**Hand-over after the visit: shut-off valve for one tap or cistern**

The customer is a plumbing wholesaler who sells to fitters and maintenance crews. They need a small straight valve that shuts off the water to a single tap or cistern, so that a repair doesn't empty the building. They expect to take 300,000 a year.

**Fits between**
- Inlet: hard copper stub, 5/8 in (15.88 mm) outside diameter. Compression end to SAE J512, thread 13/16-18 UN. The tube should enter at least 10 mm.
- Outlet: 3/8 in (9.53 mm) riser. Compression end to SAE J512, thread 9/16-24 UNEF. The tube should enter at least 6 mm.
- No soldering or bracket. The valve hangs on the stub, and the fitter has two spanners.

**Room and mass**
- At most 70 mm long as delivered.
- Nothing higher than 35 mm above the pipe's axis, and the handle may not reach more than 25 mm from its own turning axis.
- At most 150 g.

**Duty**
- Mains water, 8.6 bar (125 psi) and up to 70 °C. The shell must take 13 bar without yielding.
- A clear, straight passage of at least 6 mm when open; tight when shut.
- Used a few times a year, then left for years in a damp cupboard. It must still turn, with no more than 1.5 N m.
- Anyone must see at a glance whether it is open.
- People lean on the handle at the end of its travel: 2.5 N m. With the valve open, something may knock it along the pipe with 150 N.
- Crews change the riser with the inlet under pressure. Nothing else may loosen, and no part may fly out, even with the handle off.

**Price**
About 4.50 dollars to make, complete. Bright finish, since it is often in view.

---

**What the cupboard asks for**

Two demands shape the valve: its state must show at a glance, and it must turn after years of standing. A screw-down valve with a rubber washer is the familiar answer. For a 6 mm seat the washer must lift a quarter of the diameter, 1.5 mm, which on a 1 mm pitch is one and a half turns. The handle then says nothing about the state, and the water has to bend through the seat. A ball with a hole through it needs a quarter turn and gives a straight passage. A lever fixed in line with the hole shows the state. I take the ball.

How large a hole? The tube sockets and the nuts beyond them take about 35 mm of the 70 mm length, which leaves 35 mm for the middle. A 10 mm hole would be kind to the flow, but in proportion it needs a 20 mm ball instead of 14 mm. The ball alone then gains about 14 g, and the body round it grows too, so the valve passes 150 g. I choose a 7 mm hole in a 14 mm ball. The two tube stops then lie only 24.7 mm apart.

**Getting the ball in**

The ball could drop in from the top under a bonnet. That needs an opening of more than 14 mm in the top of a body about 20 mm wide, and the seats would have to be held apart while the ball goes between them. Instead I split the valve across the pipe. The body carries the inlet, ball chamber and neck. An end piece carries the outlet and screws in on M16 x 1. Screwing it home presses both seats against the ball.

Its 18 mm collar bottoms on the body, so turned depths set the squeeze, not the assembler's feel. Each PTFE seat is 0.1 mm too thick for its room. Two pocket depths and two seats at ±0.02 mm and the ball at ±0.01 mm add up to ±0.09 mm on a total of 0.2 mm, so about 0.05 mm a seat remains at worst. To soften the squeeze, each seat stands on its outer heel and its lip can spring into a 0.25 mm relief.

The end piece is driven by an 8 mm hexagon key from inside the outlet, so the collar can stay round and 1.4 mm long. At 20 N m I estimate 7 kN on the collar. Its face is π/4 × (18² − 16²) = 53 mm², so it sees about 130 MPa. Anaerobic sealant on the unplated thread seals and locks it.

**Keeping the stem in**

At 8.6 bar the stem is pushed outward with 0.86 × π × 3.175² = 27 N. A stem fitted from above would depend on a clip or gland. Mine goes in from the chamber, and its 8.4 mm flange lies under a shoulder whose opening is 7.15 mm, an overlap of 0.6 mm a side. With the lever off it still can't leave. The price is a fiddly assembly step, and a stem only 13 mm long so that it passes upright through the 15 mm chamber.

Two bought 4.5 x 1 EPDM O-rings seal it. Between the 4.7 mm groove and the 6.35 mm bore they have 0.825 mm, a squeeze of 17.5%. A 2.5 mm tongue drives a 2.6 mm slot in the ball. When shut, the slot lies along the pipe, so the pressure can slide the ball into the downstream seat with 0.86 × π × 4.5² = 55 N.

**Leaning and knocking**

If the ball were the stop, 2.5 N m would go through the small tongue. So the neck's rim has a 135° notch, and a 45° lug inside the lever runs in it: 90° of travel between solid steps. The lug meets the rim over about 2.1 x 2 mm at 4.45 mm radius. That is 560 N, or about 135 MPa, below the yield of drawn brass and die-cast zinc. The lug is pushed back on one side only, so the stem's top also takes some 525 N sideways: 25 MPa of shear over its 21 mm² between the flats.

A 150 N knock at the lever's very top acts 14.3 mm above the neck. The stem's section between its flats, less the screw hole, has a modulus of about 17 mm³, so the stress there is about 128 MPa. The upper O-ring groove is worse. Pushed towards the notch, the stem leans on the full bore between 13.2 and 9 mm above the axis, and the groove's top edge lies at 12.65 mm. It takes 150 × 16.6 × 3.65 / 4.2 = 2,160 N mm on only 9.8 mm³, since the screw's drill reaches it: 220 MPa. That is close to the yield of softer drawn brass, so the stem is turned from hard-drawn bar, and the knock still needs a test. Leaning on the open stop bends the same groove: 525 N at mid-socket, 3.9 mm above the notch's floor, gives 525 × 3.9 × 3.65 / 4.2 = 1,780 N mm, or about 180 MPa. A push down on the lever lands on the neck after 0.2 mm, before the stem touches the ball.

The blade reaches 21.3 mm. I estimate 0.7 N m to turn the valve, so fingers push with about 35 N at 20 mm. A round knob of 10 mm radius would need twice that and would hide the state.

**Gripping the tubes**

Each nut drives a loose sleeve between two 25° cones, and the sleeve's thin lips close on the tube. A turn and a quarter swages them. Thread reliefs leave 2.9 turns at the outlet and 3.2 at the inlet. The body's sides are flats 20.64 mm apart, for a 13/16 in spanner.

**Making 300,000 a year**

Brass is the main cost, so the body's bar matters. Hexagon bar centred on the pipe would have to be 31 mm across flats to contain the neck: 830 mm² of section. Drawn flat bar with a round edge needs about 490 mm². Over 33.4 mm that saves some 94 g of swarf per body. A forged blank would save more, but the bar gives draft-free spanner flats without forging dies or trimming. It is a close call that the price should settle later. The slug is turned from both ends, then the neck and ledges are milled.

End piece, ball and stem are turned from bar. These three and the body are silicon brass C69300. CW617N would be cheaper and cut faster, but people drink from the taps this valve feeds. With about 2% lead it couldn't be sold for drinking water where the limit is 0.25%, and it doesn't resist dezincification in aggressive water. C69300 holds at most 0.1% lead and does resist it. The ball is polished and chromed, so the PTFE runs on a hard, smooth surface. PTFE can't be injection moulded, so the seats are turned from tube. The lever's hollow skirt, lug, blade and screw well would be long milling work in brass; in die-cast zinc they come out of one die, given 1 to 3° of draft. Nuts are C360 hexagon bar, bored, threaded and parted in one chucking. The sleeves are annealed C260 tube, left unplated. Body, end piece, lever and nuts are chromed. The lever's M2.5 x 6 screw is bought in stainless steel, since a zinc-plated one may rust in a damp cupboard.

**Order of assembly**

Press one seat into the body. Roll the greased O-rings onto the stem, carry it into the chamber on a fork in the shut position, and draw it up with a rod screwed into its top. Slide the ball onto the tongue and turn both open. Press the second seat into the end piece, apply sealant and screw it home. Fit the lever and its screw, then sleeves and nuts, finger tight.

**Check against the brief**

- Tube ends: met. Threads as given; sockets 12.5 and 8 mm deep, for the 10 and 6 mm asked.
- No solder or bracket, two spanners: met. Both ends are compression ends; one spanner holds the body's flats, the other turns the nut. The flats are 13/16 in and the nuts 15/16 and 5/8 in, so two spanners suffice only if they are adjustable.
- Length: met, 59.8 mm of 70. Height above the axis: met, 29.8 mm of 35. Handle reach: met, 21.3 mm of 25.
- Mass: met, about 130 g of 150.
- Passage: met, 7 mm for at least 6. With all the play in lever and tongue against it, just over 6 mm stays in line.
- Shell at 13 bar: met. At the inlet socket, 1.3 × 8 / 1.45 = about 7 MPa, against a yield of some 220 MPa even in softer drawn brass.
- Tightness when shut: to be tested with air on every valve.
- Turning torque: to be tested. I estimate 0.4 to 1.1 N m across the tolerances.
- Turning after years at up to 70 °C: to be tested.
- State at a glance: met; the blade lies along the pipe when open.
- 2.5 N m on the stops: met at the lug and rim, at about 135 MPa. The stem's upper groove, at about 180 MPa in bending, is to be tested along with the knock.
- 150 N knock: to be tested, at about 220 MPa in the stem's upper groove.
- No part flies out: met for the stem, by its flange. The ball and outlet seat depend on the end piece staying put, which is the next point.
- Nothing loosens when the riser is changed: to be tested. Undoing a swaged outlet nut takes perhaps 15 to 20 N m, and friction alone holds the end piece to about 18 N m. The sealant has to supply the margin.
- Bright finish: met, chrome.
- Price: not costed; quotes for 300,000 a year have to be set against the 4.50 dollars before release. The flat bar, the cast lever, the single-chucking nuts and the plain sleeves serve it; the dearer, slower-cutting C69300 works against it.

A weak spot that stays open: the outlet nut has only 0.8 mm of wall between its flats and the thread's major diameter. Its stress while it swages the sleeve must be worked out before release; if that is too high, the nut needs a larger hexagon.

design.py (build123d, millimetres) builds the pieces and their assembly, and ends with product, the parts list, where each made piece names the folder of its shop programs. Its other words: bodies: what moves as one, the first standing still; joins: how the copies of a body hold; joints: a tree, each at 0 in the pose drawn; holds_by: the pair that keeps a setting, or hand, or load; stops: copies that meet at the end of a range; order: each copy with the way it comes from, and how far; show: about six seconds of the product at work; stands: false if it is held, hung or bolted down; mounted: what a wall, door or bench holds; comes_out: pulls right out; yearly: how many are made in a year; spec: the ratings, loads, sizes and flows of such a product; turn: leaves its place by turning.

FILE: design.py
"""Straight quarter-turn supply stop, 5/8 x 3/8 in compression: a floating-ball valve in plated brass."""
from math import acos, cos, radians, sin, tan
from types import SimpleNamespace as Sizes

from build123d import *


# Heights and places along the pipe count from the ball's centre; water runs toward +x.
INCH = 25.4
WATERWAY = 7
EDGE = 0.3  # broken edges

# Inlet: SAE J512 compression end for 5/8 in OD tube, thread 13/16-18 UN
INLET = Sizes(thread=20.64, pitch=INCH / 18,
              nut_flats=15 / 16 * INCH, nut_corners=27.3, nut_face=23.4, nut_length=14.3, nut_end=30.6, nut_turn=7,
              socket=16, socket_depth=12.5, sleeve_d=18.3, sleeve_length=7.5, nut_minor=19.2)
# Outlet: SAE J512 compression end for 3/8 in OD tube, thread 9/16-24 UNEF
OUTLET = Sizes(thread=14.29, pitch=INCH / 24,
               nut_flats=5 / 8 * INCH, nut_corners=18.1, nut_face=15, nut_length=11, nut_end=29.2, nut_turn=-5,
               socket=9.7, socket_depth=8, sleeve_d=11.9, sleeve_length=6, nut_minor=13.2)
NUT_END_ANGLE, NUT_MOUTH_ANGLE, NUT_RIM = 35, 30, 0.1
NUT_LAND, NUT_PLAY = 1.5, 0.1  # the nut's flange, and its play round the tube
CONE_ANGLE, CONE_DEPTH = 25, 2  # the cones in port and nut that close the sleeve's lips on the tube
SLEEVE_LIP, SLEEVE_ANGLE = 0.3, 16
LEAD_IN, RUN_OUT = 0.6, 1.5  # pitches: the chamfer that starts a thread, and the plain band or relief before its shoulder

# Body
BODY_W, BLOCK_START, BLOCK_END = INLET.thread, -9.5, 10.9
LEDGE_Z, RIB_W, TOP_Z, NECK_D = 9.1, 15, 10.4, 11
LEDGE_R, HOLLOW_R = 1, 0.4  # the ledges are milled on stock bar with these cutters' radii, not drawn with the bar
NECK_TOP, STOP_Z = 15.5, 13.2  # the ends of a notch in the rim stop the lever; the rest of the rim steadies the stem
CHAMBER_D, CHAMBER_END = 15, 4.8
JOINT_THREAD, JOINT_PITCH, JOINT_END = 16, 1, 4.4  # M16 x 1 for the end piece
STEM_BORE, BORE_LEAD, BORE_LEAD_ANGLE = 6.35, 0.4, 30  # the lead-in's mouth is 0.5 wider than the fitted O-rings
SHOULDER_D, SHOULDER_Z = 8.7, 8.3  # keeps the stem from blowing out

# End piece
COLLAR_D, COLLAR_LENGTH = 18, 1.4
RELIEF_D, RELIEF_W = 14.6, 1.5
DRIVE_FLATS, DRIVE_END = 8.1, 9.2  # blind socket for the 8 mm hexagon key (ISO 2936) that screws it home
PILOT_D, PILOT_END = 8.2, 8.6  # chip room under the socket; its floor keeps the key off the seat

# Ball and seats
BALL_D, BALL_LENGTH, BALL_LIP_R = 14, 11.8, 0.5  # rounded lips pass over the seats
SLOT_W, SLOT_Z = 2.6, 5.1  # the floor stays outside the seats' sealing band, which ends at 4.9
POCKET_D, POCKET_END = 12, 7.4
SEAT_D, SEAT_BORE, SEAT_T = 12.05, 8.2, 2.4  # a light press in its pocket
HEEL_BORE, SEAT_RELIEF = 10.4, 0.25  # the seat stands on its heel, and its lip springs back into the relief
SEAT_PRELOAD = 0.1  # each; 0.05 to 0.15 at the limits of the tolerances
SEAT_TOLERANCE, BALL_TOLERANCE = 0.02, 0.01  # each way: both pocket depths and each seat's height; the plated ball's diameter

# Stem
STEM_D, STEM_TOP, STEM_FLATS = 6.3, 18.5, 4.5  # short enough to pass upright through the chamber, whichever way it faces
FLANGE_D, FLANGE_Z = 8.4, 7.3
TONGUE_W, TONGUE_L, TONGUE_Z, TONGUE_LEAD = 2.5, 7.6, 5.5, 0.5  # its chamfered ends lead into the ball's slot
RING_BORE, RING_CORD, RING_Z = 4.5, 1, (10.1, 12)
GROOVE_D, GROOVE_W = 4.7, 1.3  # squeezes the O-rings by 17.5%
SCREW_D, SCREW_PITCH, SCREW_LENGTH, SCREW_HEAD, SCREW_KEY = 2.5, 0.45, 6, 4.5, 2
TAP_DRILL, TAP_DEPTH, DRILL_DEPTH = 2.05, 5, 6.4

# Lever
SKIRT_D, SKIRT_Z, SKIRT_TOP, SKIRT_R = 18.3, 11.8, 18.7, 1.2
HUB_BASE_D, HUB_WAIST_D, HUB_WAIST_Z, HUB_TOP_D, LEVER_TOP = 14.4, 10.8, 26, 10.4, 29.8
BLADE_REACH, BLADE_TAIL, BLADE_T, BLADE_R = 21.3, 7.4, 4.4, 1.2
WELL_D, TOP_R, WAIST_R, BLEND_R = 5.5, 0.7, 2.5, 0.4
DRAFT, SKIRT_DRAFT = 2, 1
WELL_Z, SCREW_HOLE = 20.5, 2.9
SKIRT_BORE, CEILING_Z, BOSS_D, BOSS_Z, CORE_DRAFT = 15, 17, 9.6, 15.7, 3  # pushed down, the boss meets the neck before the stem meets the ball
LUG_BORE, LUG_Z, LUG_ANGLE = 6.8, 13.5, 45  # runs in the neck's notch
SOCKET_PLAY, FIT_DRAFT = 0.1, 1  # on each side of the stem; draft of socket and lug
TRAVEL = 90


def slope(angle):
    return tan(radians(angle))


PARTING_Z = SKIRT_TOP - SKIRT_R
COLLAR_END = BLOCK_END + COLLAR_LENGTH
JOINT_LEAD = LEAD_IN * JOINT_PITCH
NOTCH = TRAVEL + LUG_ANGLE
AXIS_Z = INLET.nut_corners / 2 * sin(radians(90 + INLET.nut_turn) - acos(INLET.nut_flats / INLET.nut_corners))
for port in (INLET, OUTLET):  # finger tight: both lips of the sleeve touch their cones
    port.sleeve_at = port.nut_end - NUT_LAND - (SLEEVE_LIP - NUT_PLAY) / slope(CONE_ANGLE) - port.sleeve_length
    port.mouth = port.sleeve_at + CONE_DEPTH - SLEEVE_LIP / slope(CONE_ANGLE)
    port.cone_d = port.socket + 2 * CONE_DEPTH * slope(CONE_ANGLE)
    port.lead = LEAD_IN * port.pitch
    port.nut_depth = port.nut_length - NUT_LAND - CONE_DEPTH  # with the relief, a nut can go 2.9 turns or more past finger tight
    port.nut_thread = port.nut_depth - RUN_OUT * port.pitch
ON_END = (Align.CENTER, Align.CENTER, Align.MIN)


def outline(points, plane=Plane.XZ):
    """A half section through (radius, place) points, to be revolved."""
    with BuildSketch(plane) as section:
        with BuildLine():
            Polyline(points, close=True)
        make_face()
    return section.sketch


def wedge(start, end):
    """The corners of a wedge about the stem between two angles, as long as the skirt is wide."""
    return [(0, 0), *[(SKIRT_D * cos(radians(a)), SKIRT_D * sin(radians(a))) for a in (start, (start + end) / 2, end)]]


def port_outside(port):
    """The chamfered start of a port's thread, from its mouth."""
    return [(port.thread / 2 - port.lead, port.mouth), (port.thread / 2, port.mouth - port.lead)]


def port_inside(port):
    """Cone, tube socket and tube stop of a port, from its mouth."""
    floor = port.mouth - port.socket_depth
    return [(port.cone_d / 2, port.mouth), (port.socket / 2, port.mouth - CONE_DEPTH), (port.socket / 2, floor), (WATERWAY / 2, floor)]


def block_section():
    """Round below, spanner flats at the sides, and a rounded ledge and a hollow up to the narrower top."""
    side = [(BODY_W / 2, 0), (BODY_W / 2, LEDGE_Z), (RIB_W / 2, LEDGE_Z), (RIB_W / 2, TOP_Z)]
    with BuildSketch(Plane.YZ.offset(BLOCK_START)) as section:
        with BuildLine():
            Polyline(side + [(-y, z) for y, z in reversed(side)])
            ThreePointArc((-BODY_W / 2, 0), (0, -BODY_W / 2), (BODY_W / 2, 0))
        make_face()
        corners = section.vertices().group_by(Axis.Y)[1].sort_by(Axis.X)
        fillet([corners[0], corners[-1]], LEDGE_R)
        hollows = section.vertices().group_by(Axis.Y)[-2].sort_by(Axis.X)[1:-1]
        fillet(hollows, HOLLOW_R)
    return section.sketch


def make_body():
    upstream, downstream = (Plane((0, 0, 0), x_dir=(0, way, 0), z_dir=(0, 0, 1)) for way in (1, -1))
    with BuildPart() as body:
        extrude(block_section(), BLOCK_END - BLOCK_START, dir=(1, 0, 0))
        # inlet spigot and its tube socket
        revolve(outline([(0, INLET.mouth), *port_outside(INLET), (INLET.thread / 2, -BLOCK_START), (0, -BLOCK_START)], upstream), Axis.X)
        revolve(outline([(0, INLET.mouth), *port_inside(INLET), (WATERWAY / 2, 0), (0, 0)], upstream), Axis.X, mode=Mode.SUBTRACT)
        # thread for the end piece, ball chamber and seat pocket
        revolve(outline([(0, BLOCK_END), (JOINT_THREAD / 2, BLOCK_END), (JOINT_THREAD / 2, JOINT_END), (CHAMBER_D / 2, JOINT_END),
                         (CHAMBER_D / 2, -CHAMBER_END), (POCKET_D / 2, -CHAMBER_END), (POCKET_D / 2, -POCKET_END), (0, -POCKET_END)],
                        downstream), Axis.X, mode=Mode.SUBTRACT)
        # neck, its stops, and the stem's bore over its shoulder
        with Locations((0, 0, TOP_Z)):
            Cylinder(NECK_D / 2, NECK_TOP - TOP_Z, align=ON_END)
        with BuildSketch(Plane.XY.offset(STOP_Z)):
            Polygon(*wedge(-NOTCH / 2, NOTCH / 2), align=None)
        extrude(amount=NECK_TOP - STOP_Z, mode=Mode.SUBTRACT)
        revolve(outline([(0, 0), (SHOULDER_D / 2, 0), (SHOULDER_D / 2, SHOULDER_Z), (STEM_BORE / 2 + BORE_LEAD, SHOULDER_Z),
                         (STEM_BORE / 2, SHOULDER_Z + BORE_LEAD / slope(BORE_LEAD_ANGLE)), (STEM_BORE / 2, NECK_TOP), (0, NECK_TOP)]), Axis.Z, mode=Mode.SUBTRACT)
    return body.part


def collar():
    """The end piece's collar, from the foot of the outlet thread."""
    return [(OUTLET.thread / 2, COLLAR_END), (COLLAR_D / 2 - EDGE, COLLAR_END), (COLLAR_D / 2, COLLAR_END - EDGE), (COLLAR_D / 2, BLOCK_END)]


def make_end_piece():
    with BuildPart() as end_piece:
        revolve(outline([*port_outside(OUTLET), *collar(),
                         (RELIEF_D / 2, BLOCK_END), (RELIEF_D / 2, BLOCK_END - RELIEF_W), (JOINT_THREAD / 2, BLOCK_END - RELIEF_W),
                         (JOINT_THREAD / 2, CHAMBER_END + JOINT_LEAD), (JOINT_THREAD / 2 - JOINT_LEAD, CHAMBER_END),
                         (POCKET_D / 2, CHAMBER_END), (POCKET_D / 2, POCKET_END), (WATERWAY / 2, POCKET_END), *reversed(port_inside(OUTLET))]), Axis.Z)
        with Locations((0, 0, PILOT_END)):
            Cylinder(PILOT_D / 2, OUTLET.mouth - PILOT_END, align=ON_END, mode=Mode.SUBTRACT)
        with BuildSketch(Plane.XY.offset(DRIVE_END)):
            RegularPolygon(DRIVE_FLATS / 2, 6, major_radius=False)
        extrude(amount=OUTLET.mouth - DRIVE_END, mode=Mode.SUBTRACT)
    return end_piece.part


def make_ball():
    with BuildPart() as ball:
        Sphere(BALL_D / 2, rotation=(0, 90, 0))
        Box(BALL_LENGTH, 2 * BALL_D, 2 * BALL_D, mode=Mode.INTERSECT)
        fillet(ball.faces().filter_by(GeomType.PLANE).edges(), BALL_LIP_R)
        Cylinder(WATERWAY / 2, BALL_D, rotation=(0, 90, 0), mode=Mode.SUBTRACT)
        with Locations((0, 0, SLOT_Z)):
            Box(SLOT_W, BALL_D, BALL_D, align=ON_END, mode=Mode.SUBTRACT)
    return ball.part


def make_seat():
    """At its free size, with its back on z = 0: thicker by the preload than the room between pocket floor and ball."""
    with BuildPart() as seat:
        revolve(outline([(SEAT_BORE / 2, SEAT_RELIEF), (HEEL_BORE / 2, 0), (SEAT_D / 2 - EDGE, 0), (SEAT_D / 2, EDGE),
                         (SEAT_D / 2, SEAT_T), (SEAT_BORE / 2, SEAT_T)]), Axis.Z)
        with Locations((0, 0, POCKET_END + SEAT_PRELOAD)):
            Sphere(BALL_D / 2, mode=Mode.SUBTRACT)
    return seat.part


def make_stem():
    with BuildPart() as stem:
        revolve(outline([(0, FLANGE_Z), (FLANGE_D / 2, FLANGE_Z), (FLANGE_D / 2, SHOULDER_Z), (STEM_D / 2, SHOULDER_Z),
                         (STEM_D / 2, STEM_TOP - EDGE), (STEM_D / 2 - EDGE, STEM_TOP), (SCREW_D / 2, STEM_TOP),
                         (SCREW_D / 2, STEM_TOP - TAP_DEPTH), (TAP_DRILL / 2, STEM_TOP - TAP_DEPTH), (TAP_DRILL / 2, STEM_TOP - DRILL_DEPTH),
                         (0, STEM_TOP - DRILL_DEPTH - TAP_DRILL / 2 / slope(59))]), Axis.Z)
        with BuildSketch(Plane.XZ):  # O-ring grooves
            with Locations(*[(GROOVE_D / 2, z) for z in RING_Z]):
                Rectangle(STEM_D, GROOVE_W, align=(Align.MIN, Align.CENTER))
        revolve(axis=Axis.Z, mode=Mode.SUBTRACT)
        with BuildSketch(Plane.XZ):  # lever flats
            with Locations((STEM_FLATS / 2, NECK_TOP)):
                Rectangle(STEM_D, STEM_D, align=(Align.MIN, Align.MIN))
            mirror(about=Plane.YZ)
        extrude(amount=FLANGE_D, both=True, mode=Mode.SUBTRACT)
        with BuildSketch(Plane.XY.offset(TONGUE_Z)) as tongue:
            Rectangle(TONGUE_W, TONGUE_L)
            chamfer(tongue.vertices(), TONGUE_LEAD)
        extrude(amount=FLANGE_Z - TONGUE_Z)
    return stem.part


def lever_crown():
    """The lever above its parting plane: hub, blade, the skirt's shoulder and the cored well for the screw."""
    spread = 2 * SKIRT_R * slope(DRAFT)
    flare = SKIRT_R * (HUB_BASE_D - HUB_WAIST_D) / 2 / (HUB_WAIST_Z - SKIRT_TOP)
    floor = WELL_D / 2 - (LEVER_TOP - WELL_Z) * slope(DRAFT)
    hole = SCREW_HOLE / 2 + (WELL_Z - STEM_TOP) * slope(DRAFT)
    with BuildPart() as crown:
        revolve(outline([(0, PARTING_Z), (HUB_BASE_D / 2 + flare, PARTING_Z), (HUB_WAIST_D / 2, HUB_WAIST_Z),
                         (HUB_TOP_D / 2, LEVER_TOP), (0, LEVER_TOP)]), Axis.Z)
        fillet(crown.edges().filter_by_position(Axis.Z, HUB_WAIST_Z - 0.1, HUB_WAIST_Z + 0.1), WAIST_R)
        with BuildSketch(Plane.XY.offset(PARTING_Z)):
            with Locations(((BLADE_REACH - BLADE_TAIL) / 2, 0)):
                RectangleRounded(BLADE_REACH + BLADE_TAIL + spread, BLADE_T + spread, BLADE_R)
        extrude(amount=LEVER_TOP - PARTING_Z, taper=DRAFT)
        fillet([edge for edge in crown.edges(Select.NEW) if PARTING_Z + 0.1 < edge.center().Z < LEVER_TOP - 0.01], BLEND_R)
        fillet(crown.faces().sort_by(Axis.Z)[-1].edges(), TOP_R)
        with BuildSketch(Plane.XZ) as shoulder:
            with BuildLine():
                rim = RadiusArc((SKIRT_D / 2 - SKIRT_R, SKIRT_TOP), (SKIRT_D / 2, PARTING_Z), SKIRT_R)
                Polyline(rim @ 1, (0, PARTING_Z), (HUB_BASE_D / 2 - flare, SKIRT_TOP + SKIRT_R), (HUB_BASE_D / 2, SKIRT_TOP), rim @ 0)
            make_face()
            fillet(shoulder.vertices().sort_by_distance((HUB_BASE_D / 2, SKIRT_TOP))[0], BLEND_R)
        revolve(axis=Axis.Z)
        revolve(outline([(0, LEVER_TOP), (WELL_D / 2, LEVER_TOP), (floor, WELL_Z), (hole, WELL_Z), (SCREW_HOLE / 2, STEM_TOP), (0, STEM_TOP)]),
                Axis.Z, mode=Mode.SUBTRACT)
        fillet(crown.faces().sort_by(Axis.Z)[-1].inner_wires().edges(), EDGE)
    return crown.part


def make_lever():
    foot = SKIRT_D / 2 - (PARTING_Z - SKIRT_Z) * slope(SKIRT_DRAFT)
    lean = slope(CORE_DRAFT)
    with BuildPart() as lever:
        add(lever_crown())
        # the blade's underside is level with the skirt's top; the crevice over the shoulder's round is filled
        revolve(outline([(SKIRT_D / 2, PARTING_Z), (2 * BLADE_REACH, PARTING_Z), (2 * BLADE_REACH, SKIRT_TOP),
                         (SKIRT_D / 2 + SKIRT_R * slope(SKIRT_DRAFT), SKIRT_TOP)]), Axis.Z, mode=Mode.SUBTRACT)
        # hollow skirt and boss
        with BuildSketch(Plane.XZ) as skirt:
            with BuildLine():
                Polyline((0, PARTING_Z), (SKIRT_D / 2, PARTING_Z), (foot, SKIRT_Z), (SKIRT_BORE / 2, SKIRT_Z),
                         (SKIRT_BORE / 2 - (CEILING_Z - SKIRT_Z) * lean, CEILING_Z), (BOSS_D / 2 + (CEILING_Z - BOSS_Z) * lean, CEILING_Z),
                         (BOSS_D / 2, BOSS_Z), (0, BOSS_Z), close=True)
            make_face()
            levels = skirt.vertices().group_by(Axis.Y)
            fillet(levels[0] + levels[2], BLEND_R)
        revolve(axis=Axis.Z)
        # stop lug, at the open end of the notch
        with BuildSketch(Plane.XY.offset(CEILING_Z)):
            Circle((SKIRT_D + SKIRT_BORE) / 4)
            Circle(LUG_BORE / 2, mode=Mode.SUBTRACT)
            Polygon(*wedge(NOTCH / 2 - LUG_ANGLE, NOTCH / 2), align=None, mode=Mode.INTERSECT)
        extrude(amount=LUG_Z - CEILING_Z, taper=FIT_DRAFT)
        # socket for the stem's flats
        with BuildSketch(Plane.XY.offset(STEM_TOP)):
            Circle(STEM_D / 2 + SOCKET_PLAY)
            Rectangle(STEM_FLATS + 2 * SOCKET_PLAY, SKIRT_D, mode=Mode.INTERSECT)
        extrude(amount=BOSS_Z - STEM_TOP, taper=-FIT_DRAFT, mode=Mode.SUBTRACT)
    return lever.part


def nut_outside(port):
    """The chamfers at both ends of a nut, from its open end."""
    corner, mouth_face = port.nut_corners / 2, port.nut_flats / 2 - NUT_RIM
    return [(mouth_face, 0), (corner, (corner - mouth_face) * slope(NUT_MOUTH_ANGLE)),
            (corner, port.nut_length - (corner - port.nut_face / 2) * slope(NUT_END_ANGLE)), (port.nut_face / 2, port.nut_length)]


def nut_inside(port):
    """From the floor of the thread's relief: the cone that drives the sleeve, and the bore round the tube."""
    bore = port.socket / 2 + NUT_PLAY
    return [(port.cone_d / 2 + NUT_PLAY, port.nut_depth), (bore, port.nut_depth + CONE_DEPTH), (bore, port.nut_length)]


def make_nut(port):
    with BuildPart() as nut:
        with BuildSketch():
            RegularPolygon(port.nut_flats / 2, 6, major_radius=False)
        extrude(amount=port.nut_length)
        revolve(outline([(port.thread / 2, 0), *nut_outside(port), *reversed(nut_inside(port)), (port.thread / 2, port.nut_depth)]),
                Axis.Z, mode=Mode.INTERSECT)
    return nut.part


def make_inlet_nut():
    return make_nut(INLET)


def make_outlet_nut():
    return make_nut(OUTLET)


def sleeve_outside(port):
    """A bevel from each lip up to the belly."""
    lip, belly = port.socket / 2 + SLEEVE_LIP, port.sleeve_d / 2
    bevel = (belly - lip) / slope(SLEEVE_ANGLE)
    return [(lip, 0), (belly, bevel), (belly, port.sleeve_length - bevel), (lip, port.sleeve_length)]


def make_sleeve(port):
    with BuildPart() as sleeve:
        revolve(outline([(port.socket / 2, 0), *sleeve_outside(port), (port.socket / 2, port.sleeve_length)]), Axis.Z)
    return sleeve.part


def make_inlet_sleeve():
    return make_sleeve(INLET)


def make_outlet_sleeve():
    return make_sleeve(OUTLET)


def make_o_ring():
    with BuildPart() as ring:
        Torus((RING_BORE + RING_CORD) / 2, RING_CORD / 2)
    return ring.part


def make_lever_screw():
    with BuildPart() as screw:
        Cylinder(SCREW_HEAD / 2, SCREW_D, align=ON_END)
        with BuildSketch(Plane.XY.offset(SCREW_D)):
            RegularPolygon(SCREW_KEY / 2, 6, major_radius=False)
        extrude(amount=-SCREW_D / 2, mode=Mode.SUBTRACT)
        Cylinder(SCREW_D / 2, SCREW_LENGTH, align=(Align.CENTER, Align.CENTER, Align.MAX))
    return screw.part


if __name__ == "__main__":
    centre = Location((0, 0, AXIS_Z))
    to_inlet, to_outlet = centre * Rot(0, -90, 0), centre * Rot(0, 90, 0)
    seat, o_ring = make_seat(), make_o_ring()  # both stand at their free size, and overlap what squeezes them
    assembly = Compound(children=[
        centre * make_body(),  # Body-1
        to_outlet * make_end_piece(),  # End piece-1
        centre * make_ball(),  # Ball-1
        *[way * Pos(Z=-POCKET_END - SEAT_PRELOAD / 2) * seat for way in (to_outlet, to_inlet)],  # Seat
        centre * make_stem(),  # Stem-1
        *[centre * Pos(Z=z) * o_ring for z in RING_Z],  # O-ring
        centre * make_lever(),  # Lever-1
        centre * Pos(Z=WELL_Z) * make_lever_screw(),  # Lever screw-1
        to_inlet * Pos(Z=INLET.sleeve_at) * make_inlet_sleeve(),  # Inlet sleeve-1
        to_inlet * Location((0, 0, INLET.nut_end - INLET.nut_length), (0, 0, INLET.nut_turn - 90)) * make_inlet_nut(),  # Inlet nut-1
        to_outlet * Pos(Z=OUTLET.sleeve_at) * make_outlet_sleeve(),  # Outlet sleeve-1
        to_outlet * Location((0, 0, OUTLET.nut_end - OUTLET.nut_length), (0, 0, -OUTLET.nut_turn - 90)) * make_outlet_nut(),  # Outlet nut-1
    ])


def thread(male, d, pitch, start, end, axis=(0, 0, 1)):
    return {"male": male, "d": d, "pitch": pitch, "from": [start * k for k in axis], "to": [end * k for k in axis]}


WETTED = "brass C69300"
CENTRE = [0, 0, AXIS_Z]
TO_SHUT = {"at": CENTRE, "axis": [0, 0, -1], "angle": TRAVEL}
product = {
    "name": "Quarter-turn supply stop 5/8 x 3/8 in",
    "yearly": 300000,

    "pieces": {
        "Body": {"folder": "body", "material": WETTED, "finish": "chrome", "threads": [
            thread(True, INLET.thread, INLET.pitch, -INLET.mouth, BLOCK_START - RUN_OUT * INLET.pitch, (1, 0, 0)),
            thread(False, JOINT_THREAD, JOINT_PITCH, BLOCK_END, JOINT_END, (1, 0, 0))]},
        "End piece": {"folder": "end_piece", "material": WETTED, "finish": "chrome", "threads": [
            thread(True, JOINT_THREAD, JOINT_PITCH, CHAMBER_END, BLOCK_END - RELIEF_W),
            thread(True, OUTLET.thread, OUTLET.pitch, OUTLET.mouth, COLLAR_END + RUN_OUT * OUTLET.pitch)]},
        "Ball": {"folder": "ball", "material": WETTED, "finish": "chrome"},
        "Seat": {"folder": "seat", "material": "PTFE", "finish": "white plastic"},
        "Stem": {"folder": "stem", "material": WETTED, "finish": "brass"},
        "Lever": {"folder": "lever", "material": "zinc", "finish": "chrome"},
        "Inlet nut": {"folder": "inlet_nut", "material": "brass C360", "finish": "chrome",
                      "threads": [thread(False, INLET.thread, INLET.pitch, 0, INLET.nut_thread)]},
        "Outlet nut": {"folder": "outlet_nut", "material": "brass C360", "finish": "chrome",
                       "threads": [thread(False, OUTLET.thread, OUTLET.pitch, 0, OUTLET.nut_thread)]},
        "Inlet sleeve": {"folder": "inlet_sleeve", "material": "brass C260", "finish": "brass"},
        "Outlet sleeve": {"folder": "outlet_sleeve", "material": "brass C260", "finish": "brass"},
        "O-ring": {"bought": f"ORING {RING_BORE}x{RING_CORD}", "material": "rubber EPDM", "finish": "black rubber"},
        "Lever screw": {"bought": f"ISO4762 M{SCREW_D}x{SCREW_LENGTH}", "finish": "stainless steel"},
    },
    "bodies": {"valve": ["Body-1"], "lever": ["Lever-1", "Lever screw-1", "Stem-1", "O-ring-1", "O-ring-2", "Ball-1"],
               "inlet nut": ["Inlet nut-1"], "outlet nut": ["Outlet nut-1"]},
    # The end piece is screwed onto its collar with 20 N m; high-strength anaerobic sealant on its unplated thread seals and locks it.
    "joins": [["End piece-1", "Body-1", "glue"],
              ["Seat-1", "Body-1", "press"], ["Seat-2", "End piece-1", "press"],
              ["Lever screw-1", "Stem-1", "glue"]],  # screwed in with a removable thread locker
    "joints": [{"name": "shut", "type": "hinge", "on": "valve", "moves": "lever", "at": CENTRE, "axis": [0, 0, -1], "range": [0, TRAVEL],
                "holds_by": ["Seat-1", "Ball-1"]},  # both seats and both O-rings hold it by friction
               # 0 is finger tight; on a tube each nut goes 1 1/4 turns further and swages its sleeve for good
               *[{"name": name, "type": "screw", "on": "valve", "moves": name, "at": CENTRE, "axis": [way, 0, 0], "pitch": port.pitch,
                  "range": [0, 5 * 360], "comes_out": True} for name, port, way in (("inlet nut", INLET, -1), ("outlet nut", OUTLET, 1))]],
    "stops": [{"joint": "shut", "at": end, "between": ["Lever-1", "Body-1"]} for end in (0, TRAVEL)],
    # A fork carries the greased stem into the chamber in the shut position, and a rod screwed into its top draws it up through the neck.
    # The ball slides onto the tongue, and stem and ball are turned open together.
    "order": [
        {"put": ["Body-1"]},
        {"put": ["Seat-1"], "from": [1, 0, 0], "travel": 25},
        {"group": "stem", "steps": [{"put": ["Stem-1"]}, {"put": ["O-ring-1"], "from": [0, 0, 1], "travel": 15},
                                    {"put": ["O-ring-2"], "from": [0, 0, 1], "travel": 15}]},
        {"put": ["@stem"], "turn": TO_SHUT, "path": [[0, 0, -(TONGUE_Z + STEM_TOP) / 2], [17, 0, 0]]},
        {"put": ["Ball-1"], "turn": TO_SHUT, "from": [1, 0, 0], "travel": 20},
        {"group": "outlet", "steps": [{"put": ["End piece-1"]}, {"put": ["Seat-2"], "from": [-1, 0, 0], "travel": 10}]},
        {"put": ["@outlet"], "from": [1, 0, 0], "travel": 15},
        {"put": ["Lever-1"], "from": [0, 0, 1], "travel": 15},
        {"put": ["Lever screw-1"], "from": [0, 0, 1], "travel": 20},
        {"put": ["Inlet sleeve-1"], "from": [-1, 0, 0], "travel": 10},
        {"put": ["Inlet nut-1"], "from": [-1, 0, 0], "travel": 20},
        {"put": ["Outlet sleeve-1"], "from": [1, 0, 0], "travel": 10},
        {"put": ["Outlet nut-1"], "from": [1, 0, 0], "travel": 20},
    ],
    "show": [{"move": {"shut": TRAVEL}, "seconds": 1.8}, {"move": {"outlet nut": 720}, "seconds": 1.2},
             {"move": {"outlet nut": 0}, "seconds": 1.2}, {"move": {"shut": 0}, "seconds": 1.8}],
    "stands": False,
    "mounted": ["Body-1"],  # it hangs on the supply tube by its inlet socket, sleeve and nut
    "spec": {
        "size": [60.4, 27.3, 43.7], "grams": 130, "mates": [["Body-1", "13/16-18"], ["End piece-1", "9/16-24"]],
        # a hand's full torque against the stops, a knock on the lever, and the rated pressure
        "loads": [{"joint": "shut", "newton_metres": 2.5}, {"on": "Lever-1", "newtons": 150, "way": [1, 0, 0], "at": [-BLADE_TAIL, 0, AXIS_Z + HUB_WAIST_Z]},
                  {"in": "Body-1", "bar": 8.6}],
        "flows": [{"of": "drinking water", "bar": 8.6, "in": [2 - INLET.mouth, 0, AXIS_Z], "out": [OUTLET.mouth - 2, 0, AXIS_Z],
                   "open": {"shut": 0}, "shut": {"shut": TRAVEL}, "bore": 6.5}],
    },
}
